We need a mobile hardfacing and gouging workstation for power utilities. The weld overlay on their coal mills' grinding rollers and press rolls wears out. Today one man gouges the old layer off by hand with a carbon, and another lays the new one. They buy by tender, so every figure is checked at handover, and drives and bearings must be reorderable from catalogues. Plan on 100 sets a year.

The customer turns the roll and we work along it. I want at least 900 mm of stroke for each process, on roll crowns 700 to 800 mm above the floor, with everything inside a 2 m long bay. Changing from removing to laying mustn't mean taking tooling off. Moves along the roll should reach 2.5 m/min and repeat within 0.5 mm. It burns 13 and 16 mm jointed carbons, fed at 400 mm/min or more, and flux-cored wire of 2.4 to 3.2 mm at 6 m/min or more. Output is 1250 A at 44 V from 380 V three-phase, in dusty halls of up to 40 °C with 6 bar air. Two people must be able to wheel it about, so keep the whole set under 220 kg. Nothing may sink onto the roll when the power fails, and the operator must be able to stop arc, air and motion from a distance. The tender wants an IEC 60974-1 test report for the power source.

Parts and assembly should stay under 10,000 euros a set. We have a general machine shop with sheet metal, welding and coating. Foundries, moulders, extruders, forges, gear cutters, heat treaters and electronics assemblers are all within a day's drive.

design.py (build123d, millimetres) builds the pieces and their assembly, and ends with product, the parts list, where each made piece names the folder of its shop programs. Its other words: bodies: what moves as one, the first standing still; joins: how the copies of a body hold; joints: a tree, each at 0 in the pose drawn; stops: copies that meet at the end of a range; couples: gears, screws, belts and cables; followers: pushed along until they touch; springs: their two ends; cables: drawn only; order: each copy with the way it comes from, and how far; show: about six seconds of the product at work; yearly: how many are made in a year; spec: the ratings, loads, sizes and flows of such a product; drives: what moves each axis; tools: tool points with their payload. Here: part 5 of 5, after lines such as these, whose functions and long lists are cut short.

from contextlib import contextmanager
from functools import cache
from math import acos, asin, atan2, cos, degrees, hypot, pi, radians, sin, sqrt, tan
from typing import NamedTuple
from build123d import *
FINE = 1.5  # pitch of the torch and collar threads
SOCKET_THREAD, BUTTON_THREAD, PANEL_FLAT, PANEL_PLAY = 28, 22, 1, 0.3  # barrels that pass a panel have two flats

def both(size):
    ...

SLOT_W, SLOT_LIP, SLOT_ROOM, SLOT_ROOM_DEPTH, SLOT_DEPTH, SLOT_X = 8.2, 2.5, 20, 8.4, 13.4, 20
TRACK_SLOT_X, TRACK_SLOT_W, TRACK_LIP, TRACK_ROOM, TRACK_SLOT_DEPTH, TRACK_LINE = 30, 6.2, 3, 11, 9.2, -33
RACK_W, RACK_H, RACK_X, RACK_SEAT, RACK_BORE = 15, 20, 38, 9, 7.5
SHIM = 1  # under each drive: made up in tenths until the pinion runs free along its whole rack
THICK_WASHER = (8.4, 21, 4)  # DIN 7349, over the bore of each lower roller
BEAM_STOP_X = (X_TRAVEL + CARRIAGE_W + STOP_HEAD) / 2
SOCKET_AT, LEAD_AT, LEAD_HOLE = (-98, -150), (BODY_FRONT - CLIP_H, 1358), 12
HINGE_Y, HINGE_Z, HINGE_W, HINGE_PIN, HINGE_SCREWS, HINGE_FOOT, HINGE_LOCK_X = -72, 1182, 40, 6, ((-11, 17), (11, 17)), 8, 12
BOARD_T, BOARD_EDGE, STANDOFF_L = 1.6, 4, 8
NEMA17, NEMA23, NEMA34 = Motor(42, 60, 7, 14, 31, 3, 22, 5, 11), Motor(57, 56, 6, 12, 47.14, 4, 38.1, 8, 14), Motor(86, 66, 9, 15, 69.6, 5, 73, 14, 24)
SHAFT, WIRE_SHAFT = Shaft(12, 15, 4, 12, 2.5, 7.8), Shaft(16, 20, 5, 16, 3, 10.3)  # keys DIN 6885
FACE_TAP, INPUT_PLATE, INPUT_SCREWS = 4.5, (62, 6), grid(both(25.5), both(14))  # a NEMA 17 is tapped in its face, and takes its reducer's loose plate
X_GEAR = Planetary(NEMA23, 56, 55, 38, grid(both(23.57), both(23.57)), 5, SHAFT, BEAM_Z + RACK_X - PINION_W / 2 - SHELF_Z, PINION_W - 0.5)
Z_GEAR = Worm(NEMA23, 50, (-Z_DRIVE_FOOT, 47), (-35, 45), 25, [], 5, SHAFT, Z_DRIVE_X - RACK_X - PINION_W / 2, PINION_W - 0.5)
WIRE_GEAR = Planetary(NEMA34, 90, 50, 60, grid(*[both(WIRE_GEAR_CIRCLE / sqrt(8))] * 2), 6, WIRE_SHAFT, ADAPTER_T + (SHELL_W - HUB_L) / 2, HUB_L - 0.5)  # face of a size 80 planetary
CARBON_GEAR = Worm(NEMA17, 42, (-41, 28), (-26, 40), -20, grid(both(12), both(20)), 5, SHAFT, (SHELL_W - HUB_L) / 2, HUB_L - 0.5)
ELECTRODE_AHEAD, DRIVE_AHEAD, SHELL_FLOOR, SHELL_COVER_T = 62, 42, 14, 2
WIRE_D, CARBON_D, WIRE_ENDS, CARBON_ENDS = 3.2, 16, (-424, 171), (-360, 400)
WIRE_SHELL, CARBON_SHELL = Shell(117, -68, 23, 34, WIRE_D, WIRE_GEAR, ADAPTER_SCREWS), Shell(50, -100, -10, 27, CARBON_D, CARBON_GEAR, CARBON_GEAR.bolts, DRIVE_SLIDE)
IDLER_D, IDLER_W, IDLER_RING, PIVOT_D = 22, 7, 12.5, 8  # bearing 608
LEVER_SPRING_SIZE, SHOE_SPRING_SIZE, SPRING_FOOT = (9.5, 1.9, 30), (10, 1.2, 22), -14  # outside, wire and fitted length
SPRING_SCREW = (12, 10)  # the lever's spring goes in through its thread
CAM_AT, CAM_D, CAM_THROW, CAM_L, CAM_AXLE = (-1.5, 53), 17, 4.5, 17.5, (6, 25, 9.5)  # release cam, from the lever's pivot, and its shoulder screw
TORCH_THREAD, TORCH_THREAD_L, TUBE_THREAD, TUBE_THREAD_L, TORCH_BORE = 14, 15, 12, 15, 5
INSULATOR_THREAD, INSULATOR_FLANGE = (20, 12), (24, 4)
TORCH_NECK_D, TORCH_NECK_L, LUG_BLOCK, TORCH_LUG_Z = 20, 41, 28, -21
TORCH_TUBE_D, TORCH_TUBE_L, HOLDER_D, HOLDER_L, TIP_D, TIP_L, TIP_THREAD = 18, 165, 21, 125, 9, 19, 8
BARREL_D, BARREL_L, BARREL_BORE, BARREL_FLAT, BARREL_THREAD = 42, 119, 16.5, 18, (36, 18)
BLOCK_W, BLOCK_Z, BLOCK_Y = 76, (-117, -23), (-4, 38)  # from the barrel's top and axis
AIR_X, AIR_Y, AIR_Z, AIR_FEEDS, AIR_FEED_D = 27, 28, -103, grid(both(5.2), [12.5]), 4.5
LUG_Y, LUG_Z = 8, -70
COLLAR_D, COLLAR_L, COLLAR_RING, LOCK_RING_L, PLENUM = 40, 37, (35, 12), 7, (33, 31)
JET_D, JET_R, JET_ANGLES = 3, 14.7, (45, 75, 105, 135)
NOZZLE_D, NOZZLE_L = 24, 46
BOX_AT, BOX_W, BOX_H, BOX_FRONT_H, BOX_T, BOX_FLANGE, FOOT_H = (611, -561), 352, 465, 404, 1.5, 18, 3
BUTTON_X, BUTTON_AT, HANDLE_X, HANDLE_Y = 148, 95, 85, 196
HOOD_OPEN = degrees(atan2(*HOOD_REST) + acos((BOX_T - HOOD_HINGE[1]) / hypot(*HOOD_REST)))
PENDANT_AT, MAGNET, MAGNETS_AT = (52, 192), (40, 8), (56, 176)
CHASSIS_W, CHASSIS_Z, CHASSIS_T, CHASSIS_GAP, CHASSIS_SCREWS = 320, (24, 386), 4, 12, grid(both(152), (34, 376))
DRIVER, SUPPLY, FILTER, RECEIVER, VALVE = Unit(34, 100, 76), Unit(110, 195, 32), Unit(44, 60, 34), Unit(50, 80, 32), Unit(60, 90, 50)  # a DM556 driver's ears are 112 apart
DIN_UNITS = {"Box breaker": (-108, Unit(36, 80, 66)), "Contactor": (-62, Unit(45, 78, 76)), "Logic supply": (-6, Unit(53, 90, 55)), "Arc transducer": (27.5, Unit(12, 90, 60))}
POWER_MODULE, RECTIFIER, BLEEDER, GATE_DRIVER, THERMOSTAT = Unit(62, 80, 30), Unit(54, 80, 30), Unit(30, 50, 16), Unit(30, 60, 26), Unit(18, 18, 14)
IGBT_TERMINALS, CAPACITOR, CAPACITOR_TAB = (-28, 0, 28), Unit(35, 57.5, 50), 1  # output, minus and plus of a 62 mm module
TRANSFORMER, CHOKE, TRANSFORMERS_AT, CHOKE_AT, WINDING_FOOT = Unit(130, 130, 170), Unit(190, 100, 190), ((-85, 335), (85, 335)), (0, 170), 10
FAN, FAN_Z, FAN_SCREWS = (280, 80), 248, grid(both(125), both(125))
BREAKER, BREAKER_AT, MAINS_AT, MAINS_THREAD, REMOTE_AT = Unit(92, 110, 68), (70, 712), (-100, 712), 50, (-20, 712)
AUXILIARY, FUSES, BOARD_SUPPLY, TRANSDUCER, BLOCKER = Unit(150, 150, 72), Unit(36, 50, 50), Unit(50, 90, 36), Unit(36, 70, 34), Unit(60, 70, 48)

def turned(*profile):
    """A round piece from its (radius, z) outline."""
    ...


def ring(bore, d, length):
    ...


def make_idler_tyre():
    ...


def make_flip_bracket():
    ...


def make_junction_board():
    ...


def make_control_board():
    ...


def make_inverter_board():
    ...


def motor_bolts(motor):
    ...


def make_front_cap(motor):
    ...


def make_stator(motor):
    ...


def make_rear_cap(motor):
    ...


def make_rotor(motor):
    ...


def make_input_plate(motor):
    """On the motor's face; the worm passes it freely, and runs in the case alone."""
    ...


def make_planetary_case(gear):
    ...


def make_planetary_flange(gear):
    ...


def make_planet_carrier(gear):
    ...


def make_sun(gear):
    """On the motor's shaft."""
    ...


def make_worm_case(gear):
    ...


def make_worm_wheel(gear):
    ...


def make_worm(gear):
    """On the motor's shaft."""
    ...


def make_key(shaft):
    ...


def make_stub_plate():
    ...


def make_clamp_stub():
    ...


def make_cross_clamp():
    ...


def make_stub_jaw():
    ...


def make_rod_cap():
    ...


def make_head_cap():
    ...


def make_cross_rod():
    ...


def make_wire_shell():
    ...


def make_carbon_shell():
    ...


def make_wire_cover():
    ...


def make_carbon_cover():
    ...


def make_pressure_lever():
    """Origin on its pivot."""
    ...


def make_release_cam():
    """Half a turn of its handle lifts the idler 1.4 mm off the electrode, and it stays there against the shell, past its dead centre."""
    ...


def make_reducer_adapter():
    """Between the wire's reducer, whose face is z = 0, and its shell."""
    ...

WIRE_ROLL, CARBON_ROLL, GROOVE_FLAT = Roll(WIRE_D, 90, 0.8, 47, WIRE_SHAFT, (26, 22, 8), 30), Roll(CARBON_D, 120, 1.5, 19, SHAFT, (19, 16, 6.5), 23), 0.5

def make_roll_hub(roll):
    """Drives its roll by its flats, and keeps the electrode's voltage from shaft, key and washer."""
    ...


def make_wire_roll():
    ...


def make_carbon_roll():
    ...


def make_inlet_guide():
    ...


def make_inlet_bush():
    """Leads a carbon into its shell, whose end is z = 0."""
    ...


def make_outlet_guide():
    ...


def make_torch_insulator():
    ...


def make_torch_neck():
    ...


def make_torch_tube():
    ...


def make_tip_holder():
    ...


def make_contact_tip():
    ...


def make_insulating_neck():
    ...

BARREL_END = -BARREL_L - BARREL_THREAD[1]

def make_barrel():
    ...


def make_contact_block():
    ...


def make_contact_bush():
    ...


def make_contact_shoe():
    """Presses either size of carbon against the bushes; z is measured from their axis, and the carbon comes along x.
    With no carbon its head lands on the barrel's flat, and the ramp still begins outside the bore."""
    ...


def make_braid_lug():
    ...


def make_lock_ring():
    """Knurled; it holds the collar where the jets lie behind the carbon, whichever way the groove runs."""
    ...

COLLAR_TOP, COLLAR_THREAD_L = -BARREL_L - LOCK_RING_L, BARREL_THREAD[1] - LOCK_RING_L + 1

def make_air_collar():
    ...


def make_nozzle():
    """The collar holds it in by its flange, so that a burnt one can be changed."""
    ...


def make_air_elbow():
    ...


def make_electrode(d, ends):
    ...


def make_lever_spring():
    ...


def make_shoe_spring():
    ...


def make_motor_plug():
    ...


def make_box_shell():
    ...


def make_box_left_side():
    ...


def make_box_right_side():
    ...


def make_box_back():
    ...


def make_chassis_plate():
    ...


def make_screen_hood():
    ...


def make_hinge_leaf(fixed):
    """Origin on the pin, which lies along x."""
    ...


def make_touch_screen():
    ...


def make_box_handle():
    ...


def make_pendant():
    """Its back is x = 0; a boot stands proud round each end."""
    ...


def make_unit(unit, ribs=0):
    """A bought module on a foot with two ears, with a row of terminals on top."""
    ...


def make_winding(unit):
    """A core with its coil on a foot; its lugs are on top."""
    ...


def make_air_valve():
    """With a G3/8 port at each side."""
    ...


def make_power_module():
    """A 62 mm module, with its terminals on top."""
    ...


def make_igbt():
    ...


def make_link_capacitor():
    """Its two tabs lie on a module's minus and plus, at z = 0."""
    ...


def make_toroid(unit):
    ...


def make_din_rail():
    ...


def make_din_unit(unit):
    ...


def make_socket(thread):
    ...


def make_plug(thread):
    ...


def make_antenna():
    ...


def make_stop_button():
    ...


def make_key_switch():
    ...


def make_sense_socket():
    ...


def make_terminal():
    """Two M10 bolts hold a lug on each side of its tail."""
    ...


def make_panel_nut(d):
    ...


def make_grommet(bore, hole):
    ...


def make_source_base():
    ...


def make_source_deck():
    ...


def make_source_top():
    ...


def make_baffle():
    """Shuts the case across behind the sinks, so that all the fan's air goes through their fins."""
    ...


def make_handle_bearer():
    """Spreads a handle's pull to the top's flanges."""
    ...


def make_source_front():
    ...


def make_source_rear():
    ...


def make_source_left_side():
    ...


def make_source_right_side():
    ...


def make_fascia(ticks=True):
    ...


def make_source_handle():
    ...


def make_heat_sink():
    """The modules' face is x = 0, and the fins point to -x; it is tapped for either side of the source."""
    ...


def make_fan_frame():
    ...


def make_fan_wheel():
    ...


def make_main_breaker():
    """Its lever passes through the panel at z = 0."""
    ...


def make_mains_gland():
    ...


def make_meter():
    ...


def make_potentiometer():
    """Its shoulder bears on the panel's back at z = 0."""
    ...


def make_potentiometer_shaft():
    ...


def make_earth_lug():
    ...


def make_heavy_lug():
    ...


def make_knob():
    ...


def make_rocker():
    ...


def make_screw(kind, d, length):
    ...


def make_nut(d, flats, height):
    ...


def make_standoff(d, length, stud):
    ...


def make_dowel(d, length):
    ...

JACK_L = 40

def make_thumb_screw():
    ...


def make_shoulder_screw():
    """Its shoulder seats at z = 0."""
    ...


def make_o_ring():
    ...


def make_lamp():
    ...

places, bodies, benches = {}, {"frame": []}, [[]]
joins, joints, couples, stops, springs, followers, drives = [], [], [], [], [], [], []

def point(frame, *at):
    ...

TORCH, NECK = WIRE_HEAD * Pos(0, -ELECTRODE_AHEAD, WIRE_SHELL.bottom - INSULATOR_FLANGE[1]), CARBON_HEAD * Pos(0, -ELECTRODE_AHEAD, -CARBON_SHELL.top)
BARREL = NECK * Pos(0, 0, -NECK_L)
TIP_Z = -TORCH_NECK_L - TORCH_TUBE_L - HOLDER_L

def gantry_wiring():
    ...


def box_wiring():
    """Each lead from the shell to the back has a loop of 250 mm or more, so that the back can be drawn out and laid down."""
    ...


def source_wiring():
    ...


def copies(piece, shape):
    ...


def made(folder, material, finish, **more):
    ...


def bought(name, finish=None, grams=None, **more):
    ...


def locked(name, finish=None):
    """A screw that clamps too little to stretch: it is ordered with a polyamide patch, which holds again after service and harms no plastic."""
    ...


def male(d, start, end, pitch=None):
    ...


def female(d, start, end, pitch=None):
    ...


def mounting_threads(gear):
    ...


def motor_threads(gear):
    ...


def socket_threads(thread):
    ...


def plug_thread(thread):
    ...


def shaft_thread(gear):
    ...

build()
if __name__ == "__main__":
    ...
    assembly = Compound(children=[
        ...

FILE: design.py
        *copies("Flip bracket", make_flip_bracket()),  # Flip bracket
        *copies("Stub plate", make_stub_plate()),  # Stub plate
        *copies("Cross clamp", make_cross_clamp()),  # Cross clamp
        *copies("Stub jaw", make_stub_jaw()),  # Stub jaw
        *copies("Rod cap", make_rod_cap()),  # Rod cap
        *copies("Head cap", make_head_cap()),  # Head cap
        *copies("Wire shell", make_wire_shell()),  # Wire shell
        *copies("Carbon shell", make_carbon_shell()),  # Carbon shell
        *copies("Pressure lever", make_pressure_lever()),  # Pressure lever
        *copies("Release cam", make_release_cam()),  # Release cam
        *copies("Shoulder screw", make_shoulder_screw()),  # Shoulder screw
        *copies("Wave washer M6", ring(6.4, 12, 0.5)),  # Wave washer M6
        *copies("Hinge pin", make_dowel(HINGE_PIN, 65)),  # Hinge pin
        *copies("Jack screw", make_thumb_screw()),  # Jack screw
        *copies("Junction board", make_junction_board()),  # Junction board
        *copies("Control board", make_control_board()),  # Control board
        *copies("Inverter board", make_inverter_board()),  # Inverter board
        *copies("Axis motor stator", make_stator(NEMA23)),  # Axis motor stator
        *copies("Axis motor front cap", make_front_cap(NEMA23)),  # Axis motor front cap
        *copies("Axis motor rear cap", make_rear_cap(NEMA23)),  # Axis motor rear cap
        *copies("Axis motor rotor", make_rotor(NEMA23)),  # Axis motor rotor
        *copies("Wire motor stator", make_stator(NEMA34)),  # Wire motor stator
        *copies("Wire motor front cap", make_front_cap(NEMA34)),  # Wire motor front cap
        *copies("Wire motor rear cap", make_rear_cap(NEMA34)),  # Wire motor rear cap
        *copies("Wire motor rotor", make_rotor(NEMA34)),  # Wire motor rotor
        *copies("Carbon motor stator", make_stator(NEMA17)),  # Carbon motor stator
        *copies("Carbon motor front cap", make_front_cap(NEMA17)),  # Carbon motor front cap
        *copies("Carbon motor rear cap", make_rear_cap(NEMA17)),  # Carbon motor rear cap
        *copies("Carbon motor rotor", make_rotor(NEMA17)),  # Carbon motor rotor
        *copies("Travel reducer", make_planetary_case(X_GEAR)),  # Travel reducer
        *copies("Travel reducer output", make_planet_carrier(X_GEAR)),  # Travel reducer output
        *copies("Travel reducer input", make_sun(X_GEAR)),  # Travel reducer input
        *copies("Travel reducer flange", make_planetary_flange(X_GEAR)),  # Travel reducer flange
        *copies("Wire reducer", make_planetary_case(WIRE_GEAR)),  # Wire reducer
        *copies("Wire reducer output", make_planet_carrier(WIRE_GEAR)),  # Wire reducer output
        *copies("Wire reducer input", make_sun(WIRE_GEAR)),  # Wire reducer input
        *copies("Wire reducer flange", make_planetary_flange(WIRE_GEAR)),  # Wire reducer flange
        *copies("Reducer adapter", make_reducer_adapter()),  # Reducer adapter
        *copies("Lift reducer", make_worm_case(Z_GEAR)),  # Lift reducer
        *copies("Lift reducer output", make_worm_wheel(Z_GEAR)),  # Lift reducer output
        *copies("Lift reducer input", make_worm(Z_GEAR)),  # Lift reducer input
        *copies("Carbon reducer", make_worm_case(CARBON_GEAR)),  # Carbon reducer
        *copies("Carbon reducer output", make_worm_wheel(CARBON_GEAR)),  # Carbon reducer output
        *copies("Carbon reducer input", make_worm(CARBON_GEAR)),  # Carbon reducer input
        *copies("Carbon reducer flange", make_input_plate(NEMA17)),  # Carbon reducer flange
        *copies("Key", make_key(SHAFT)),  # Key
        *copies("Wire key", make_key(WIRE_SHAFT)),  # Wire key
        *copies("Clamp stub", make_clamp_stub()),  # Clamp stub
        *copies("Cross rod", make_cross_rod()),  # Cross rod
        *copies("Wire shell cover", make_wire_cover()),  # Wire shell cover
        *copies("Carbon shell cover", make_carbon_cover()),  # Carbon shell cover
        *copies("Pivot pin", make_dowel(PIVOT_D, 40)),  # Pivot pin
        *copies("Idler inner ring", ring(8, IDLER_RING, IDLER_W)),  # Idler inner ring
        *copies("Idler outer ring", make_idler_tyre()),  # Idler outer ring
        *copies("Lever spring", make_lever_spring()),  # Lever spring
        *copies("Shoe spring", make_shoe_spring()),  # Shoe spring
        *copies("Wire roll", make_wire_roll()),  # Wire roll
        *copies("Carbon roll", make_carbon_roll()),  # Carbon roll
        *copies("Wire roll hub", make_roll_hub(WIRE_ROLL)),  # Wire roll hub
        *copies("Carbon roll hub", make_roll_hub(CARBON_ROLL)),  # Carbon roll hub
        *copies("Inlet guide", make_inlet_guide()),  # Inlet guide
        *copies("Outlet guide", make_outlet_guide()),  # Outlet guide
        *copies("Inlet bush", make_inlet_bush()),  # Inlet bush
        *copies("Torch insulator", make_torch_insulator()),  # Torch insulator
        *copies("Torch neck", make_torch_neck()),  # Torch neck
        *copies("Torch tube", make_torch_tube()),  # Torch tube
        *copies("Tip holder", make_tip_holder()),  # Tip holder
        *copies("Contact tip", make_contact_tip()),  # Contact tip
        *copies("Wire motor plug", make_motor_plug()),  # Wire motor plug
        *copies("Insulating neck", make_insulating_neck()),  # Insulating neck
        *copies("Barrel", make_barrel()),  # Barrel
        *copies("Air collar", make_air_collar()),  # Air collar
        *copies("Lock ring", make_lock_ring()),  # Lock ring
        *copies("Contact block", make_contact_block()),  # Contact block
        *copies("Contact shoe", make_contact_shoe()),  # Contact shoe
        *copies("Contact bush", make_contact_bush()),  # Contact bush
        *copies("Braid lug", make_braid_lug()),  # Braid lug
        *copies("Mica washer", ring(4, SHOE_SPRING_SIZE[0], 1)),  # Mica washer
        *copies("Nozzle", make_nozzle()),  # Nozzle
        *copies("O-ring", make_o_ring()),  # O-ring
        *copies("Air elbow", make_air_elbow()),  # Air elbow
        *copies("Wire", make_electrode(WIRE_D, WIRE_ENDS)),  # Wire
        *copies("Carbon", make_electrode(CARBON_D, CARBON_ENDS)),  # Carbon
        *copies("Box shell", make_box_shell()),  # Box shell
        *copies("Box left side", make_box_left_side()),  # Box left side
        *copies("Box right side", make_box_right_side()),  # Box right side
        *copies("Box back", make_box_back()),  # Box back
        *copies("Screen hood", make_screen_hood()),  # Screen hood
        *copies("Hinge fixed leaf", make_hinge_leaf(True)),  # Hinge fixed leaf
        *copies("Hinge moving leaf", make_hinge_leaf(False)),  # Hinge moving leaf
        *copies("Chassis plate", make_chassis_plate()),  # Chassis plate
        *copies("Foot", turned((0, 0), (10, 0), (8.4, -FOOT_H), (0, -FOOT_H))),  # Foot
        *copies("Box handle", make_box_handle()),  # Box handle
        *copies("Touch screen", make_touch_screen()),  # Touch screen
        *copies("Stop button", make_stop_button()),  # Stop button
        *copies("Key switch", make_key_switch()),  # Key switch
        *copies("Sense socket", make_sense_socket()),  # Sense socket
        *copies("Socket", make_socket(SOCKET_THREAD)),  # Socket
        *copies("Front socket", make_socket(SOCKET_THREAD)),  # Front socket
        *copies("Plug", make_plug(SOCKET_THREAD)),  # Plug
        *copies("Link outlet", make_socket(BUTTON_THREAD)),  # Link outlet
        *copies("Link plug", make_plug(BUTTON_THREAD)),  # Link plug
        *copies("Link coupler", make_plug(BUTTON_THREAD)),  # Link coupler
        *copies("Link inlet", make_socket(BUTTON_THREAD)),  # Link inlet
        *copies("Panel nut M22", make_panel_nut(22)),  # Panel nut M22
        *copies("Panel nut M28", make_panel_nut(28)),  # Panel nut M28
        *copies("Panel nut M50", make_panel_nut(50)),  # Panel nut M50
        *copies("Grommet", make_grommet(9, LEAD_HOLE)),  # Grommet
        *copies("Deck grommet", make_grommet(20, 25)),  # Deck grommet
        *copies("Pendant", make_pendant()),  # Pendant
        *copies("Magnet", turned((0, 0), (MAGNET[0] / 2, 0), (MAGNET[0] / 2, MAGNET[1]), (0, MAGNET[1]))),  # Magnet
        *copies("Stepper driver", make_unit(DRIVER, 6)),  # Stepper driver
        *copies("Motor supply", make_unit(SUPPLY)),  # Motor supply
        *copies("Mains filter", make_unit(FILTER)),  # Mains filter
        *copies("Radio receiver", make_unit(RECEIVER)),  # Radio receiver
        *copies("Antenna", make_antenna()),  # Antenna
        *copies("Air valve", make_air_valve()),  # Air valve
        *copies("DIN rail", make_din_rail()),  # DIN rail
        *copies("Box breaker", make_din_unit(DIN_UNITS["Box breaker"][1])),  # Box breaker
        *copies("Contactor", make_din_unit(DIN_UNITS["Contactor"][1])),  # Contactor
        *copies("Logic supply", make_din_unit(DIN_UNITS["Logic supply"][1])),  # Logic supply
        *copies("Arc transducer", make_din_unit(DIN_UNITS["Arc transducer"][1])),  # Arc transducer
        *copies("Source base", make_source_base()),  # Source base
        *copies("Source deck", make_source_deck()),  # Source deck
        *copies("Source top", make_source_top()),  # Source top
        *copies("Source front", make_source_front()),  # Source front
        *copies("Source rear", make_source_rear()),  # Source rear

        *copies("Source left side", make_source_left_side()),  # Source left side
        *copies("Source right side", make_source_right_side()),  # Source right side
        *copies("Handle bearer", make_handle_bearer()),  # Handle bearer
        *copies("Fascia", make_fascia()),  # Fascia
        *copies("Source handle", make_source_handle()),  # Source handle
        *copies("Heat sink", make_heat_sink()),  # Heat sink
        *copies("Baffle", make_baffle()),  # Baffle
        *copies("Main transformer", make_winding(TRANSFORMER)),  # Main transformer
        *copies("Output choke", make_winding(CHOKE)),  # Output choke
        *copies("IGBT module", make_igbt()),  # IGBT module
        *copies("Gate driver", make_unit(GATE_DRIVER)),  # Gate driver
        *copies("Thermostat", make_unit(THERMOSTAT)),  # Thermostat
        *copies("Diode module", make_power_module()),  # Diode module
        *copies("Rectifier", make_unit(RECTIFIER)),  # Rectifier
        *copies("Link capacitor", make_link_capacitor()),  # Link capacitor
        *copies("Bleed resistor", make_unit(BLEEDER)),  # Bleed resistor
        *copies("Blocking capacitor", make_unit(BLOCKER)),  # Blocking capacitor
        *copies("Shunt amplifier", make_unit(TRANSDUCER)),  # Shunt amplifier
        *copies("Voltage transducer", make_unit(TRANSDUCER)),  # Voltage transducer
        *copies("Auxiliary transformer", make_toroid(AUXILIARY)),  # Auxiliary transformer
        *copies("Fuse holder", make_unit(FUSES)),  # Fuse holder
        *copies("Outlet fuse", make_unit(FUSES)),  # Outlet fuse
        *copies("Board supply", make_unit(BOARD_SUPPLY)),  # Board supply
        *copies("Remote interface", make_unit(RECEIVER)),  # Remote interface
        *copies("Fan frame", make_fan_frame()),  # Fan frame
        *copies("Fan wheel", make_fan_wheel()),  # Fan wheel
        *copies("Main breaker", make_main_breaker()),  # Main breaker
        *copies("Mains gland", make_mains_gland()),  # Mains gland
        *copies("Plus terminal", make_terminal()),  # Plus terminal
        *copies("Minus terminal", make_terminal()),  # Minus terminal
        *copies("Meter", make_meter()),  # Meter
        *copies("Rocker switch", make_rocker()),  # Rocker switch
        *copies("Lamp", make_lamp()),  # Lamp
        *copies("Potentiometer", make_potentiometer()),  # Potentiometer
        *copies("Potentiometer shaft", make_potentiometer_shaft()),  # Potentiometer shaft
        *copies("Earth stud", make_screw("ISO7380", 6, 12)),  # Earth stud
        *copies("Long earth stud", make_screw("ISO7380", 6, 20)),  # Long earth stud
        *copies("Lock washer M6", ring(6.4, 11, 0.7)),  # Lock washer M6
        *copies("Earth lug", make_earth_lug()),  # Earth lug
        *copies("Heavy earth lug", make_heavy_lug()),  # Heavy earth lug
        *copies("Knob", make_knob()),  # Knob
        *copies("Thin nut M10", make_nut(10, 16, 5)),  # Thin nut M10
        *copies("Nut M3", make_nut(3, 5.5, 2.4)),  # Nut M3
        *copies("Nut M4", make_nut(4, 7, 3.2)),  # Nut M4
        *copies("Nut M6", make_nut(6, 10, 5.2)),  # Nut M6
        *copies("Nut M8", make_nut(8, 13, 6.8)),  # Nut M8
        *copies("Nut M12", make_nut(12, 18, 10.8)),  # Nut M12
        *copies("Washer M8", ring(8.4, 16, 1.6)),  # Washer M8
        *copies("Thick washer M8", ring(*THICK_WASHER)),  # Thick washer M8
        *copies("Washer M12", ring(13, 24, 2.5)),  # Washer M12
        *copies("Wide washer M5", ring(5.3, 15, 1.2)),  # Wide washer M5
        *copies("Roll washer", ring(5.3, 20, 1.2)),  # Roll washer
        *copies("Shim", ring(5.1, 10, SHIM)),  # Shim
        *copies("Insert M6", turned((3, 0), (3.5, 0), (3.5, -12), (3, -12))),  # Insert M6
        *copies("Board standoff", make_standoff(3, STANDOFF_L, 6)),  # Board standoff
        *copies("Chassis standoff", make_standoff(4, CHASSIS_GAP, 0)),  # Chassis standoff
        *copies("Button screw M3x6", make_screw("ISO7380", 3, 6)),  # Button screw M3x6
        *copies("Button screw M3x8", make_screw("ISO7380", 3, 8)),  # Button screw M3x8
        *copies("Button screw M4x6", make_screw("ISO7380", 4, 6)),  # Button screw M4x6
        *copies("Button screw M4x8", make_screw("ISO7380", 4, 8)),  # Button screw M4x8
        *copies("Button screw M4x10", make_screw("ISO7380", 4, 10)),  # Button screw M4x10
        *copies("Button screw M5x10", make_screw("ISO7380", 5, 10)),  # Button screw M5x10
        *copies("Button screw M5x16", make_screw("ISO7380", 5, 16)),  # Button screw M5x16
        *copies("Button screw M6x12", make_screw("ISO7380", 6, 12)),  # Button screw M6x12
        *copies("Button screw M8x16", make_screw("ISO7380", 8, 16)),  # Button screw M8x16
        *copies("Cap screw M3x16", make_screw("ISO4762", 3, 16)),  # Cap screw M3x16
        *copies("Cap screw M4x16", make_screw("ISO4762", 4, 16)),  # Cap screw M4x16
        *copies("Cap screw M5x16", make_screw("ISO4762", 5, 16)),  # Cap screw M5x16
        *copies("Cap screw M5x20", make_screw("ISO4762", 5, 20)),  # Cap screw M5x20
        *copies("Cap screw M5x25", make_screw("ISO4762", 5, 25)),  # Cap screw M5x25
        *copies("Cap screw M5x30", make_screw("ISO4762", 5, 30)),  # Cap screw M5x30
        *copies("Cap screw M6x8", make_screw("ISO4762", 6, 8)),  # Cap screw M6x8
        *copies("Cap screw M6x16", make_screw("ISO4762", 6, 16)),  # Cap screw M6x16
        *copies("Cap screw M6x20", make_screw("ISO4762", 6, 20)),  # Cap screw M6x20
        *copies("Cap screw M6x25", make_screw("ISO4762", 6, 25)),  # Cap screw M6x25
        *copies("Cap screw M6x30", make_screw("ISO4762", 6, 30)),  # Cap screw M6x30
        *copies("Cap screw M6x35", make_screw("ISO4762", 6, 35)),  # Cap screw M6x35
        *copies("Cap screw M8x20", make_screw("ISO4762", 8, 20)),  # Cap screw M8x20
        *copies("Cap screw M8x25", make_screw("ISO4762", 8, 25)),  # Cap screw M8x25
        *copies("Cap screw M8x30", make_screw("ISO4762", 8, 30)),  # Cap screw M8x30
        *copies("Cap screw M8x35", make_screw("ISO4762", 8, 35)),  # Cap screw M8x35
        *copies("Cap screw M8x45", make_screw("ISO4762", 8, 45)),  # Cap screw M8x45
        *copies("Cap screw M8x90", make_screw("ISO4762", 8, 90)),  # Cap screw M8x90
        *copies("Countersunk screw M3x10", make_screw("ISO10642", 3, 10)),  # Countersunk screw M3x10
        *copies("Countersunk screw M5x12", make_screw("ISO10642", 5, 12)),  # Countersunk screw M5x12
        *copies("Hex bolt M8x20", make_screw("ISO4017", 8, 20)),  # Hex bolt M8x20
        *copies("Hex bolt M12x30", make_screw("ISO4017", 12, 30)),  # Hex bolt M12x30
        *copies("Set screw M4x6", make_screw("ISO4026", 4, 6)),  # Set screw M4x6
        *copies("Set screw M4x16", make_screw("ISO4026", 4, 16)),  # Set screw M4x16
        *copies("Set screw M6x10", make_screw("ISO4026", 6, 10)),  # Set screw M6x10
        *copies("Set screw M8x8", make_screw("ISO4026", 8, 8)),  # Set screw M8x8
        *copies("Set screw M12x10", make_screw("ISO4026", *SPRING_SCREW)),  # Set screw M12x10
        *copies("Tapping screw 4.2x9.5", make_screw("TAPPING", 4.2, 9.5)),  # Tapping screw 4.2x9.5
    ])

product = {
    "name": "Hardfacing and gouging workstation",
    "yearly": 100,
    "pieces": {
        "Base end": made("base_end", "aluminium 6063-T6", "anodised aluminium"),
        "Rail": made("rail", "aluminium 6063-T6", "anodised aluminium"),
        "Post": made("post", "aluminium 6063-T6", "anodised aluminium"),
        "Brace": made("brace", "aluminium 6063-T6", "anodised aluminium"),
        "Beam": made("beam", "aluminium 6063-T6", "anodised aluminium", set=True),
        "Arm": made("arm", "aluminium 6063-T6", "anodised aluminium", set=True),
        "Brace plate": made("brace_plate", "aluminium 5052-H32", "anodised aluminium"),
        "Corner bracket": bought("corner bracket 80 x 80 x 40 for slot 8", "#b4b0ac paint", 110, material="aluminium A380"),
        "Slot nut M8": bought("slot nut M8 for slot 8", "zinc steel", 14, threads=[female(8, (0, 0, -SLOT_LIP), (0, 0, -9))]),
        "Slot nut M6": bought("slot nut M6 for slot 6", "zinc steel", 5, threads=[female(6, (0, 0, -TRACK_LIP), (0, 0, -8))]),
        "Slot cover": bought("slot cover strip for slot 8", "#2f6ea8 plastic", 45, material="PVC", flexible=True),
        "Braked caster": bought("swivel castor 65 mm with brake, stem M8", "#55524e paint", 230, threads=[male(8, (0, 0, 0), (0, 0, 11.5))]),
        "Braked caster wheel": bought("swivel castor 65 mm with brake, stem M8", "#4a4846 plastic", 90),
        "Source caster": bought("swivel castor 65 mm, stem M12", "#1b1b1e paint", 260, threads=[male(12, (0, 0, 0), (0, 0, 18))]),
        "Source caster wheel": bought("swivel castor 65 mm, stem M12", "#1b1b1e plastic", 110),
        "Beam rod": bought("hardened and ground shaft 10 h6, cut to 1500", "steel", 924, material="hardened shaft steel"),
        "Arm rod": bought("hardened and ground shaft 10 h6, cut to 600", "steel", 369, material="hardened shaft steel"),
        "Beam rack": bought("rack module 1.5, 15 x 20, C45, cut to 1300, drilled for M4 and tapped M6", "blackened steel", 2776, material="steel C45",
                            threads=[female(6, (x, 0, RACK_H), (x, 0, 0)) for x in both(BEAM_STOP_X)]),
        "Arm rack": bought("rack module 1.5, 15 x 20, C45, cut to 400 and drilled for M4", "blackened steel", 850, material="steel C45"),
        "Pinion": bought("spur gear module 1.5, 20 teeth, 15 wide, C45, hub cut off, bored 12 with keyway 4", "blackened steel", 66, material="steel C45"),
        "Roller inner ring": bought("U-groove track roller bearing SG25 8 x 30 x 14", "steel", 8),
        "Roller outer ring": bought("U-groove track roller bearing SG25 8 x 30 x 14", "steel", 48),
        "Travel roller inner ring": bought("U-groove track roller LFR5201-10, two rows of balls, 12 x 35 x 15.9", "steel", 14),
        "Travel roller outer ring": bought("U-groove track roller LFR5201-10, two rows of balls, 12 x 35 x 15.9", "steel", 62),
        "Roller sleeve": made("roller_sleeve", "free-cutting steel 11SMnPb30", "zinc steel"),
        "Keeper": made("keeper", "aluminium 6061-T6", "anodised aluminium"),
        "Roller stud": made("roller_stud", "free-cutting steel 11SMnPb30", "zinc steel"),
        "Roller post": made("roller_post", "free-cutting steel 11SMnPb30", "zinc steel"),
        "Spacer": made("spacer", "free-cutting steel 11SMnPb30", "zinc steel"),
        "Carriage body": made("carriage_body", "aluminium A356", "aluminium"),
        "Top plate": made("top_plate", "aluminium 6061-T6", "#30323c paint"),
        "Bottom plate": made("bottom_plate", "aluminium 6061-T6", "#30323c paint"),
        "Left cover": made("left_cover", "steel DC01", "#3a3c48 paint"),
        "Right cover": made("right_cover", "steel DC01", "#3a3c48 paint"),
        "Roller guard": made("roller_guard", "steel DC01", "#3a3c48 paint"),
        "Lead clip": bought("screw-on cable clip for a 4 mm lead", "black plastic", 1),
        "Twin lead clip": bought("screw-on cable clip for two 4 mm leads", "black plastic", 2),
        "Stop post": made("stop_post", "aluminium 6061-T6", "anodised aluminium"),
        "Travel end switch": bought("inductive proximity switch 18 x 18 x 36, senses 5 mm over its top, two wires, normally closed, 24 V", "#e8a020 plastic", 25),
        "Lift end switch": bought("inductive proximity switch 18 x 18 x 36, senses 5 mm before its nose, two wires, normally closed, 24 V", "#e8a020 plastic", 25),
        "Motor shelf": made("motor_shelf", "aluminium 6061-T6", "anodised aluminium"),
        "Hinge block": made("hinge_block", "aluminium 6061-T6", "anodised aluminium"),
        "Flip bracket": made("flip_bracket", "aluminium 6061-T6", "anodised aluminium"),
        "Stub plate": made("stub_plate", "aluminium 6061-T6", "anodised aluminium"),
        "Cross clamp": made("cross_clamp", "aluminium 6061-T6", "anodised aluminium"),
        "Stub jaw": made("stub_jaw", "aluminium 6061-T6", "anodised aluminium"),
        "Rod cap": made("rod_cap", "aluminium 6061-T6", "anodised aluminium"),
        "Head cap": made("head_cap", "aluminium 6061-T6", "anodised aluminium"),
        "Wire shell": made("wire_shell", "aluminium 6061-T6", "#8c8e92 anodised aluminium", threads=[female(INSULATOR_THREAD[0], *[(0, -ELECTRODE_AHEAD, WIRE_SHELL.bottom + z) for z in (0, INSULATOR_THREAD[1] + 1)], FINE)]),
        "Carbon shell": made("carbon_shell", "aluminium 6061-T6", "anodised aluminium"),
        "Pressure lever": made("pressure_lever", "aluminium 6061-T6", "anodised aluminium"),
        "Release cam": made("release_cam", "steel C45", "blackened steel"),
        "Shoulder screw": bought("shoulder screw ISO 7379 6 x 25, M5", "blackened steel", 9, threads=[male(5, (0, 0, 0), (0, 0, -CAM_AXLE[2]))]),
        "Wave washer M6": bought("DIN137 M6"),
        "Hinge pin": bought("ISO2338 6x65"),
        "Jack screw": bought("knurled thumb screw DIN 464 M8x40 with locking patch", "blackened steel", 70, threads=[male(8, (0, 0, 0), (0, 0, -JACK_L))]),
        "Junction board": made("junction_board", "FR4", "green"),
        "Control board": made("control_board", "FR4", "green"),
        "Inverter board": made("inverter_board", "FR4", "green"),
        "Axis motor stator": bought("stepper motor NEMA 23, 1.2 N m, 3 A", "#1b1b1e paint", 380),
        "Axis motor front cap": bought("stepper motor NEMA 23, 1.2 N m, 3 A", "aluminium", 70),
        "Axis motor rear cap": bought("stepper motor NEMA 23, 1.2 N m, 3 A", "aluminium", 90),
        "Axis motor rotor": bought("stepper motor NEMA 23, 1.2 N m, 3 A", "steel", 160),
        "Wire motor stator": bought("stepper motor NEMA 34, 3.4 N m, 4 A", "#1b1b1e paint", 1000),
        "Wire motor front cap": bought("stepper motor NEMA 34, 3.4 N m, 4 A", "aluminium", 180),
        "Wire motor rear cap": bought("stepper motor NEMA 34, 3.4 N m, 4 A", "aluminium", 240),
        "Wire motor rotor": bought("stepper motor NEMA 34, 3.4 N m, 4 A", "steel", 380),
        "Carbon motor stator": bought("stepper motor NEMA 17, 0.6 N m, 1.7 A", "#1b1b1e paint", 280),
        "Carbon motor front cap": bought("stepper motor NEMA 17, 0.6 N m, 1.7 A", "aluminium", 35, threads=[female(NEMA17.screw, (*p, 0), (*p, -FACE_TAP)) for p in motor_bolts(NEMA17)]),
        "Carbon motor rear cap": bought("stepper motor NEMA 17, 0.6 N m, 1.7 A", "aluminium", 55),
        "Carbon motor rotor": bought("stepper motor NEMA 17, 0.6 N m, 1.7 A", "steel", 90),
        "Travel reducer": bought("planetary gearbox 57 mm, 10:1", "#3c3c3e paint", 380, threads=mounting_threads(X_GEAR)),
        "Travel reducer output": bought("planetary gearbox 57 mm, 10:1", "steel", 230, threads=shaft_thread(X_GEAR)),
        "Travel reducer input": bought("planetary gearbox 57 mm, 10:1", "steel", 25),
        "Travel reducer flange": bought("planetary gearbox 57 mm, 10:1", "aluminium", 80, threads=motor_threads(X_GEAR)),
        "Wire reducer": bought("planetary gearbox 90 mm, 10:1, shaft 16, pilot 60, M6 on 70", "#4a4744 paint", 900, threads=mounting_threads(WIRE_GEAR)),
        "Wire reducer output": bought("planetary gearbox 90 mm, 10:1, shaft 16, pilot 60, M6 on 70", "steel", 560, threads=shaft_thread(WIRE_GEAR)),
        "Wire reducer input": bought("planetary gearbox 90 mm, 10:1, shaft 16, pilot 60, M6 on 70", "steel", 27),
        "Wire reducer flange": bought("planetary gearbox 90 mm, 10:1, shaft 16, pilot 60, M6 on 70", "aluminium", 200, threads=motor_threads(WIRE_GEAR)),
        "Reducer adapter": made("reducer_adapter", "aluminium 6061-T6", "#4a4744 anodised aluminium"),
        "Lift reducer": bought("self-locking worm gearbox, 25 mm centres, 50:1", "aluminium", 480, threads=mounting_threads(Z_GEAR) + motor_threads(Z_GEAR)),
        "Lift reducer output": bought("self-locking worm gearbox, 25 mm centres, 50:1", "steel", 190, threads=shaft_thread(Z_GEAR)),
        "Lift reducer input": bought("self-locking worm gearbox, 25 mm centres, 50:1", "steel", 70),
        "Carbon reducer": bought("self-locking worm gearbox, 20 mm centres, 50:1", "aluminium", 300, threads=mounting_threads(CARBON_GEAR) + motor_threads(CARBON_GEAR)),
        "Carbon reducer output": bought("self-locking worm gearbox, 20 mm centres, 50:1", "steel", 130, threads=shaft_thread(CARBON_GEAR)),
        "Carbon reducer input": bought("self-locking worm gearbox, 20 mm centres, 50:1", "steel", 35),
        "Carbon reducer flange": bought("self-locking worm gearbox, 20 mm centres, 50:1", "aluminium", 38),
        "Key": bought("parallel key DIN 6885 B 4x4x12", "steel", 2),
        "Wire key": bought("parallel key DIN 6885 B 5x5x16", "steel", 3),
        "Clamp stub": made("clamp_stub", "steel C45", "blackened steel"),
        "Cross rod": made("cross_rod", "phenolic laminate", "#6f8f4e plastic"),
        "Wire shell cover": made("wire_shell_cover", "aluminium 5052-H32", "#8c8e92 anodised aluminium"),
        "Carbon shell cover": made("carbon_shell_cover", "aluminium 5052-H32", "anodised aluminium"),
        "Pivot pin": bought("ISO2338 8x40"),
        "Idler inner ring": bought("hybrid ball bearing 608-2RS, 8 x 22 x 7, with insulating ceramic balls", "steel", 4),
        "Idler outer ring": bought("hybrid ball bearing 608-2RS, 8 x 22 x 7, with insulating ceramic balls", "steel", 7),
        "Lever spring": made("lever_spring", "spring steel", "steel"),
        "Shoe spring": made("shoe_spring", "spring steel", "steel"),
        "Wire roll": made("wire_roll", "alloy steel 42CrMo4", "blackened steel"),
        "Carbon roll": made("carbon_roll", "alloy steel 42CrMo4", "blackened steel"),
        "Wire roll hub": made("wire_roll_hub", "phenolic laminate", "#6f8f4e plastic"),
        "Carbon roll hub": made("carbon_roll_hub", "phenolic laminate", "#6f8f4e plastic"),
        "Inlet guide": made("inlet_guide", "phenolic laminate", "#8a6a52 plastic"),
        "Outlet guide": made("outlet_guide", "phenolic laminate", "#8a6a52 plastic"),
        "Inlet bush": made("inlet_bush", "phenolic laminate", "#2c2c32 plastic"),
        "Torch insulator": made("torch_insulator", "phenolic laminate", "#2c2c32 plastic",
                                threads=[male(INSULATOR_THREAD[0], (0, 0, 3), (0, 0, INSULATOR_THREAD[1]), FINE), female(TORCH_THREAD, (0, 0, -INSULATOR_FLANGE[1]), (0, 0, INSULATOR_THREAD[1]), FINE)]),
        "Torch neck": made("torch_neck", "brass C360", "brass", threads=[male(TORCH_THREAD, (0, 0, 3), (0, 0, TORCH_THREAD_L), FINE), female(TUBE_THREAD, (0, 0, -TORCH_NECK_L), (0, 0, TUBE_THREAD_L + 1 - TORCH_NECK_L), FINE), female(8, *[(x, 0, TORCH_LUG_Z) for x in (LUG_BLOCK / 2, TORCH_BORE / 2)])]),
        "Torch tube": made("torch_tube", "copper", "copper", threads=[male(TUBE_THREAD, (0, 0, z + 3 * way), (0, 0, z + TUBE_THREAD_L * way), FINE) for z, way in ((0, 1), (-TORCH_TUBE_L, -1))]),
        "Tip holder": made("tip_holder", "copper", "copper", threads=[female(TUBE_THREAD, (0, 0, 0), (0, 0, -TUBE_THREAD_L - 1), FINE)]),
        "Contact tip": bought("contact tip M8 for 3.2 wire", "copper", 11, threads=[male(8, (0, 0, 0), (0, 0, 8))], material="copper"),
        "Wire motor plug": bought("stepper motor NEMA 34, 3.4 N m, 4 A", "#e8d83c plastic", 10),
        "Insulating neck": made("insulating_neck", "phenolic laminate", "#2c2c32 plastic"),
        "Barrel": made("barrel", "brass C360", "brass", threads=[male(BARREL_THREAD[0], (0, 0, -BARREL_L - 3), (0, 0, BARREL_END), FINE)]),
        "Air collar": made("air_collar", "stainless steel 303", "stainless steel", threads=[female(BARREL_THREAD[0], (0, 0, 0), (0, 0, -COLLAR_THREAD_L), FINE)]),
        "Lock ring": made("lock_ring", "stainless steel 303", "stainless steel", threads=[female(BARREL_THREAD[0], (0, 0, 0), (0, 0, -LOCK_RING_L), FINE)]),
        "Contact block": made("contact_block", "copper", "copper", threads=[female(12, *[(side * x, LUG_Y, LUG_Z) for x in (BLOCK_W / 2, BARREL_D / 2 + 1)]) for side in (-1, 1)]),
        "Contact shoe": made("contact_shoe", "copper", "copper"),
        "Contact bush": made("contact_bush", "copper", "copper"),
        "Braid lug": bought("angled tube lug 16 mm2, M6", "copper", 9, material="copper"),
        "Mica washer": bought("mica washer 4 x 10 x 1", "#c8b890 plastic", 0.2),
        "Nozzle": made("nozzle", "copper", "copper"),
        "O-ring": bought("ORING 6x1.5", material="rubber FKM"),
        "Air elbow": bought("long push-in elbow M10x1 for 8 mm hose", "#2c2c32 plastic", 22, threads=[male(10, (0, 0, 0), (0, 0, -8), 1)]),
        "Wire": bought("flux-cored hardfacing wire 3.2", "steel", 32, material="mild steel S235"),
        "Carbon": bought("jointed copper-coated gouging carbon 16", "copper", 270),
        "Box shell": made("box_shell", "steel DC01", "#c4c8c6 paint"),
        "Box left side": made("box_left_side", "steel DC01", "#c4c8c6 paint"),
        "Box right side": made("box_right_side", "steel DC01", "#c4c8c6 paint"),
        "Box back": made("box_back", "steel DC01", "#c4c8c6 paint"),
        "Screen hood": made("screen_hood", "steel DC01", "#c4c8c6 paint"),
        "Hinge fixed leaf": bought("steel piano hinge 180 x 34", "#c4c8c6 paint", 55, material="steel DC01"),
        "Hinge moving leaf": bought("steel piano hinge 180 x 34", "#c4c8c6 paint", 42, material="steel DC01"),
        "Chassis plate": made("chassis_plate", "aluminium 5052-H32", "aluminium"),
        "Foot": bought("FOOT 20x3"),
        "Box handle": bought("bow handle, 170 mm centres, M6", "black plastic", 110, threads=[female(6, (x, 0, 0), (x, 0, 14)) for x in both(HANDLE_X)]),
        "Touch screen": bought("touch screen 7 inch, 24 V 6 W", "#0c0c0e plastic", 600),
        "Stop button": bought("emergency stop button 22 mm, 2 NC, 250 V 6 A", "#e8403c plastic", 60, threads=[male(22, (0, 0, 0), (0, 0, -16), 1)]),
        "Key switch": bought("key switch 22 mm, off, on and sprung start, 250 V 6 A", "chrome", 70, threads=[male(22, (0, 0, 0), (0, 0, -16), 1)]),
        "Sense socket": bought("panel socket 22 mm for the arc sensing lead", "#77777c plastic", 20, threads=[male(22, (0, 0, 0), (0, 0, -16), 1)]),
        "Socket": bought("keyed circular socket 28 mm, 19 poles, 60 V 10 A", "chrome", 50, threads=socket_threads(SOCKET_THREAD)),
        "Front socket": bought("keyed circular socket 28 mm, 7 poles, 60 V 10 A", "chrome", 50, threads=[male(28, (0, 0, 0), (0, 0, -16), 1)]),
        "Plug": bought("keyed circular plug 28 mm, 19 poles, 60 V 10 A", "#c0c4c8 paint", 90, threads=plug_thread(SOCKET_THREAD)),
        "Link outlet": bought("keyed panel socket with shrouded female contacts, 22 mm, 6 poles and leading earth, 250 V 10 A", "#2848b0 plastic", 25, threads=socket_threads(BUTTON_THREAD)),
        "Link plug": bought("keyed cable plug with pins, 22 mm, 6 poles and leading earth, 250 V 10 A", "#2848b0 plastic", 40, threads=plug_thread(BUTTON_THREAD)),
        "Link coupler": bought("keyed cable socket with shrouded female contacts, 22 mm, 6 poles and leading earth, 250 V 10 A", "#2848b0 plastic", 40, threads=plug_thread(BUTTON_THREAD)),
        "Link inlet": bought("keyed panel plug with pins, 22 mm, 6 poles and leading earth, 250 V 10 A", "#2848b0 plastic", 25, threads=socket_threads(BUTTON_THREAD)),
        "Panel nut M22": bought("panel nut M22x1", "zinc steel", 10, threads=[female(22, (0, 0, 0), (0, 0, 5), 1)]),
        "Panel nut M28": bought("panel nut M28x1", "zinc steel", 10, threads=[female(28, (0, 0, 0), (0, 0, 5), 1)]),
        "Panel nut M50": bought("panel nut M50x1.5", "zinc steel", 30, threads=[female(50, (0, 0, 0), (0, 0, 5), 1.5)]),
        "Grommet": bought("rubber grommet 9 x 12", "black rubber", 1, material="rubber"),
        "Deck grommet": bought("rubber grommet 20 x 25", "black rubber", 3, material="rubber"),
        "Pendant": bought("radio remote control handset with stop button", "#f0481c plastic", 380),
        "Magnet": bought("MAGNET 40x8"),
        "Stepper driver": bought("stepper driver DM556, 50 V 5.6 A", "#222226 paint", 280),
        "Motor supply": bought("switching power supply 220 V to 48 V, 350 W, power factor 0.95", "aluminium", 760),
        "Mains filter": bought("mains filter 250 V 6 A", "zinc steel", 180),
        "Radio receiver": bought("radio remote receiver with stop relay, 24 V 3 W", "#e8a020 plastic", 150),
        "Antenna": bought("stub antenna 433 MHz with M6 stud", "black plastic", 15, threads=[male(6, (0, 0, 0), (0, 0, -10))]),
        "Air valve": bought("solenoid air valve with regulator G3/8, 24 V 5 W, 10 bar", "aluminium", 520),
        "DIN rail": bought("top-hat rail EN 60715 35 x 7.5", "zinc steel", 65),
        "Box breaker": bought("circuit breaker 2-pole C3, 250 V, with rail clip", "#d8d8d4 plastic", 220),
        "Contactor": bought("contactor 9 A with auxiliary contact, coil 24 V, with rail clip", "#d8d8d4 plastic", 340),
        "Logic supply": bought("power supply 220 V to 24 V, 60 W, with rail clip", "#d8d8d4 plastic", 200),
        "Arc transducer": bought("isolating voltage transducer, 100 V of either polarity to 5 V, 4 kV, both inputs fused, 24 V 1 W, with rail clip", "#d8d8d4 plastic", 80),
        "Source base": made("source_base", "steel DC01", "#141416 paint"),
        "Source deck": made("source_deck", "steel DC01", "#141416 paint"),
        "Source top": made("source_top", "steel DC01", "#141416 paint"),
        "Source front": made("source_front", "steel DC01", "#141416 paint"),
        "Source rear": made("source_rear", "steel DC01", "#141416 paint"),
        "Source left side": made("source_left_side", "steel DC01", "#5c5d62 paint"),
        "Source right side": made("source_right_side", "steel DC01", "#5c5d62 paint"),
        "Handle bearer": made("handle_bearer", "aluminium 6063-T6", "aluminium"),
        "Fascia": made("fascia", "aluminium 5052-H32", "#141416 anodised aluminium"),
        "Source handle": made("source_handle", "PA6-GF30", "#141416 plastic"),
        "Heat sink": made("heat_sink", "aluminium 6063-T6", "aluminium"),
        "Baffle": made("baffle", "aluminium 5052-H32", "aluminium"),
        "Main transformer": bought("high-frequency welding transformer, ferrite core, 20 kHz, 30 kVA, loss 300 W", "copper", 12500, threads=[female(6, (*p, 0), (*p, WINDING_FOOT)) for p in TRANSFORMER.feet]),
        "Output choke": bought("output choke 1250 A with 75 mV shunt", "copper", 16000, threads=[female(6, (*p, 0), (*p, WINDING_FOOT)) for p in CHOKE.feet]),
        "IGBT module": bought("IGBT transistor module, half bridge, 1200 V 200 A", "#e4e4e0 plastic", 340, threads=[female(6, (0, v, POWER_MODULE.d), (0, v, POWER_MODULE.d - 12)) for v in IGBT_TERMINALS]),
        "Gate driver": bought("isolated gate driver for a full IGBT bridge, four channels +15/-8 V 8 A, 5 kV, with interlock and short-circuit trip, 24 V 4 W", "#2848b0 plastic", 70),
        "Thermostat": bought("bimetal thermostat, opens at 85 C, 250 V 10 A", "black plastic", 6),
        "Diode module": bought("fast diode module 400 V 600 A", "black plastic", 260),
        "Rectifier": bought("three-phase bridge rectifier 1600 V 200 A", "#5a3c5c plastic", 320),
        "Link capacitor": bought("film capacitor 50 uF 800 V, with tabs for a 62 mm module", "#ecece4 plastic", 130),
        "Bleed resistor": bought("resistor in aluminium case, 15 kilohm 50 W", "#c8a040 anodised aluminium", 32),
        "Blocking capacitor": bought("film capacitor 40 uF 500 V, 120 A at 20 kHz", "#ecece4 plastic", 260),
        "Shunt amplifier": bought("isolating shunt amplifier, 75 mV to 5 V, 4 kV, 24 V 1 W", "#2848b0 plastic", 70),
        "Voltage transducer": bought("isolating voltage transducer, 100 V to 5 V, 4 kV, both inputs fused, 24 V 1 W", "#2848b0 plastic", 70),
        "Auxiliary transformer": bought("toroidal isolating transformer 380 V to 220 V, 630 VA, with thermal fuse", "black plastic", 5200),
        "Fuse holder": bought("fuse holder 2-pole with two slow fuses 10 x 38, 500 V 4 A", "#d8d8d4 plastic", 110),
        "Outlet fuse": bought("fuse holder 2-pole with two slow fuses 10 x 38, 500 V 3 A", "#d8d8d4 plastic", 110),
        "Board supply": bought("power supply 380 V to 24 V, 100 W, with fuse", "#d8d8d4 plastic", 330),
        "Remote interface": bought("isolated RS-485 module with two inputs and two outputs of 0 to 5 V, 24 V 1 W", "#2848b0 plastic", 90),
        "Fan frame": bought("axial fan 280 x 80, 24 V 48 W", "black plastic", 1800, threads=[female(4, (*p, 0), (*p, 10)) for p in FAN_SCREWS]),
        "Fan wheel": bought("axial fan 280 x 80, 24 V 48 W", "black plastic", 800),
        "Main breaker": bought("moulded-case circuit breaker 3-pole, 400 V 160 A", "#e0e0dc plastic", 1100, threads=[female(4, (*p, 0), (*p, -10)) for p in BREAKER.ears]),
        "Mains gland": bought("cable gland M50 with strain relief for 33 mm cord", "black plastic", 90, threads=[male(MAINS_THREAD, (0, 0, 0), (0, 0, -16), 1.5)]),
        "Plus terminal": bought("welding output terminal 1250 A, red", "#7a1410 plastic", 350, threads=[male(28, (0, 0, 0), (0, 0, -16), 1)]),
        "Minus terminal": bought("welding output terminal 1250 A, black", "black plastic", 350, threads=[male(28, (0, 0, 0), (0, 0, -16), 1)]),
        "Meter": bought("digital panel meter 79 x 43, 15 V, snap-in", "#38383e plastic", 50),
        "Rocker switch": bought("SWITCH rocker"),
        "Lamp": bought("LED 5", "red plastic"),
        "Potentiometer": bought("potentiometer 10k, knurled shaft 6", "zinc steel", 16, threads=[male(10, (0, 0, 0), (0, 0, 8), 0.75)]),
        "Potentiometer shaft": bought("potentiometer 10k, knurled shaft 6", "zinc steel", 4),
        "Earth stud": bought("ISO7380 M6x12"),
        "Long earth stud": bought("ISO7380 M6x20"),
        "Lock washer M6": bought("serrated lock washer DIN 6798 M6", "zinc steel", 0.4),
        "Earth lug": bought("crimp ring terminal M6", "brass", 2),
        "Heavy earth lug": bought("tube lug 16 mm2, M6", "copper", 9, material="copper"),
        "Knob": bought("push-on knob 26 for knurled shaft 6", "#f0b820 plastic", 6),
        "Thin nut M10": bought("ISO4035 M10x0.75"),
        "Nut M3": bought("ISO4032 M3"),
        "Nut M4": bought("ISO4032 M4"),
        "Nut M6": bought("ISO4032 M6"),
        "Nut M8": bought("ISO4032 M8"),
        "Nut M12": bought("ISO4032 M12"),
        "Washer M8": bought("ISO7089 M8"),
        "Thick washer M8": bought("thick washer DIN 7349 M8", "zinc steel", 9),
        "Washer M12": bought("ISO7089 M12"),
        "Wide washer M5": bought("washer DIN 9021 M5", "zinc steel", 1.5),
        "Roll washer": bought("wide washer 5.3 x 20 x 1.2", "zinc steel", 3),
        "Shim": bought("shim rings DIN 988 5 x 10, a pack of 1 mm", "steel", 0.5),
        "Insert M6": bought("INSERT M6x12"),
        "Board standoff": bought("hexagon spacer M3x8, male and female", "brass", 2, threads=[male(3, (0, 0, 0), (0, 0, -6)), female(3, (0, 0, STANDOFF_L), (0, 0, 2))]),
        "Chassis standoff": bought("hexagon spacer M4x12, tapped through", "brass", 3, threads=[female(4, (0, 0, 0), (0, 0, CHASSIS_GAP))]),
        "Button screw M3x6": bought("ISO7380 M3x6"),
        "Button screw M3x8": locked("ISO7380 M3x8", "zinc steel"),
        "Button screw M4x6": locked("ISO7380 M4x6"),
        "Button screw M4x8": locked("ISO7380 M4x8"),
        "Button screw M4x10": bought("ISO7380 M4x10"),
        "Button screw M5x10": locked("ISO7380 M5x10"),
        "Button screw M5x16": bought("ISO7380 M5x16"),
        "Button screw M6x12": locked("ISO7380 M6x12"),
        "Button screw M8x16": bought("ISO7380 M8x16", "zinc steel"),
        "Cap screw M3x16": bought("ISO4762 M3x16", "blackened steel"),
        "Cap screw M4x16": bought("ISO4762 M4x16", "blackened steel"),
        "Cap screw M5x16": bought("ISO4762 M5x16", "blackened steel"),
        "Cap screw M5x20": bought("ISO4762 M5x20", "blackened steel"),
        "Cap screw M5x25": bought("ISO4762 M5x25", "blackened steel"),
        "Cap screw M5x30": bought("ISO4762 M5x30", "blackened steel"),
        "Cap screw M6x8": locked("ISO4762 M6x8", "blackened steel"),
        "Cap screw M6x16": locked("ISO4762 M6x16", "blackened steel"),
        "Cap screw M6x20": bought("ISO4762 M6x20", "blackened steel"),
        "Cap screw M6x25": bought("ISO4762 M6x25", "blackened steel"),
        "Cap screw M6x30": bought("ISO4762 M6x30", "blackened steel"),
        "Cap screw M6x35": bought("ISO4762 M6x35", "blackened steel"),
        "Cap screw M8x20": bought("ISO4762 M8x20", "blackened steel"),
        "Cap screw M8x25": bought("ISO4762 M8x25", "blackened steel"),
        "Cap screw M8x30": bought("ISO4762 M8x30", "blackened steel"),
        "Cap screw M8x35": bought("ISO4762 M8x35", "blackened steel"),
        "Cap screw M8x45": bought("ISO4762 M8x45", "blackened steel"),
        "Cap screw M8x90": bought("ISO4762 M8x90", "blackened steel"),
        "Countersunk screw M3x10": bought("ISO10642 M3x10"),
        "Countersunk screw M5x12": bought("ISO10642 M5x12"),
        "Hex bolt M8x20": bought("ISO4017 M8x20"),
        "Hex bolt M12x30": bought("ISO4017 M12x30"),
        "Set screw M4x6": bought("ISO4026 M4x6", "blackened steel"),
        "Set screw M4x16": bought("ISO4026 M4x16", "blackened steel"),
        "Set screw M6x10": bought("ISO4026 M6x10", "blackened steel"),
        "Set screw M8x8": bought("ISO4026 M8x8", "blackened steel"),
        "Set screw M12x10": bought("ISO4026 M12x10", "blackened steel"),
        "Tapping screw 4.2x9.5": bought("TAPPING 4.2x9.5"),
    },
    "bodies": bodies,
    "joins": joins,
    "joints": joints,
    "stops": stops,
    "couples": couples,
    "followers": followers,
    "springs": springs,
    "drives": drives,
    "tools": [{"on": "Contact tip-1", "at": point(TORCH, 0, 0, TIP_Z - TIP_L), "payload_kg": 2.5},  # the hanging leads and hoses
              {"on": "Nozzle-1", "at": point(BARREL, 0, 0, BARREL_END - NOZZLE_L), "payload_kg": 2.5}],
    # 380 V three-phase, 115 A: mains cord, main breaker, rectifier, two IGBT bridges with a link capacitor on each module, blocking capacitors, transformers, diodes,
    # choke, terminals (1250 A, 44 V). The bleed resistor takes the link from 537 to 60 V in 7 s. Rectifier and bridges share the left sink, the diodes have the right one.
    # The welding leads, the work's sensing lead and the air hoses from valve to elbows are laid on site, and are not connected here.
    # On the heads only torch, barrel and feed rolls are live: laminate hubs, guides and necks and the idlers' ceramic balls part them from shells and motors.
    # 380 V behind the 4 A fuses: board supply and auxiliary transformer.
    # 220 V, 2.9 A from that transformer, behind the 3 A outlet fuses: link cable, box breaker, filter, logic supply (0.5 A), and by the contactor the motor supply (1.9 A at most).
    # The link has its own 22 mm connectors, female on the live side; they don't mate with the 28 mm ones of the black cable.
    # 24 V, 4 A from the board supply: remote interface and inverter board, which feeds fan, meters and lamp, and reads knobs and rockers (panel or remote; weld or gouge).
    # It meets the mains only through the two gate drivers, and the welding circuit only through shunt amplifier and voltage transducer.
    # The gate drivers' 24 V, which also frees the modulator, comes in series through the box's arc relay and both sinks' thermostats; nothing on the source bridges it.
    # Earth: cord to the source's rear and base (16 mm2), and by the link cable to the box's back and shell; the other panels by their screws' bare seats.
    # 48 V, 3 A in use and 7.3 at most, from the motor supply: drivers 1 to 4 (5.6 A) for travel (3 A), lift (3 A), wire (4 A) and carbon (1.7 A), by 16 cores of the black cable
    # to the junction board, and by a four-core lead to each motor. The steppers run open loop. The lift has only its worm, which can creep; its brake is still missing.
    # 24 V, 2.5 A from the logic supply: control board, which feeds screen, receiver and air valve, steps the drivers and reads the arc voltage through the arc transducer.
    # The black cable's other 3 cores bring it the end switches of travel and lift: each axis homes on one flag, and halts at either.
    # Stop button, the receiver's stop relay (the pendant's stop) and key switch lie in series before the contactor's coil, the air valve and the arc relay, so each cuts
    # drives, air and arc. The contactor holds itself in by its auxiliary contact: after a stop, the key must be turned to start again.
    "cables": gantry_wiring() + box_wiring() + source_wiring(),
    "order": benches[0],
    "show": [{"move": {"travel": -400, "lift": -120, "hood": HOOD_OPEN}, "seconds": 1.2},
             {"move": {"travel": 100, "carbon roll": 300}, "seconds": 1.8, "steady": True},
             {"move": {"lift": 100, "travel": -300}, "seconds": 1},
             {"move": {"lift": -100}, "seconds": 0.6},
             {"move": {"travel": 250, "wire roll": -150}, "seconds": 1.8, "steady": True},
             {"move": {"travel": 0, "lift": 0, "wire roll": 0, "carbon roll": 0, "hood": 0}, "seconds": 1}],
    "spec": {"grams": 165000,
             "volts": 380, "watts": 55000,
             "flows": [{"of": "air", "bar": 6, "bore": 2, "in": point(BARREL, AIR_X, AIR_Y, BLOCK_Z[1] + 20),
                        "out": point(BARREL * Rot(0, 0, JET_ANGLES[1]), JET_R, 0, COLLAR_TOP - COLLAR_L)}]},
}
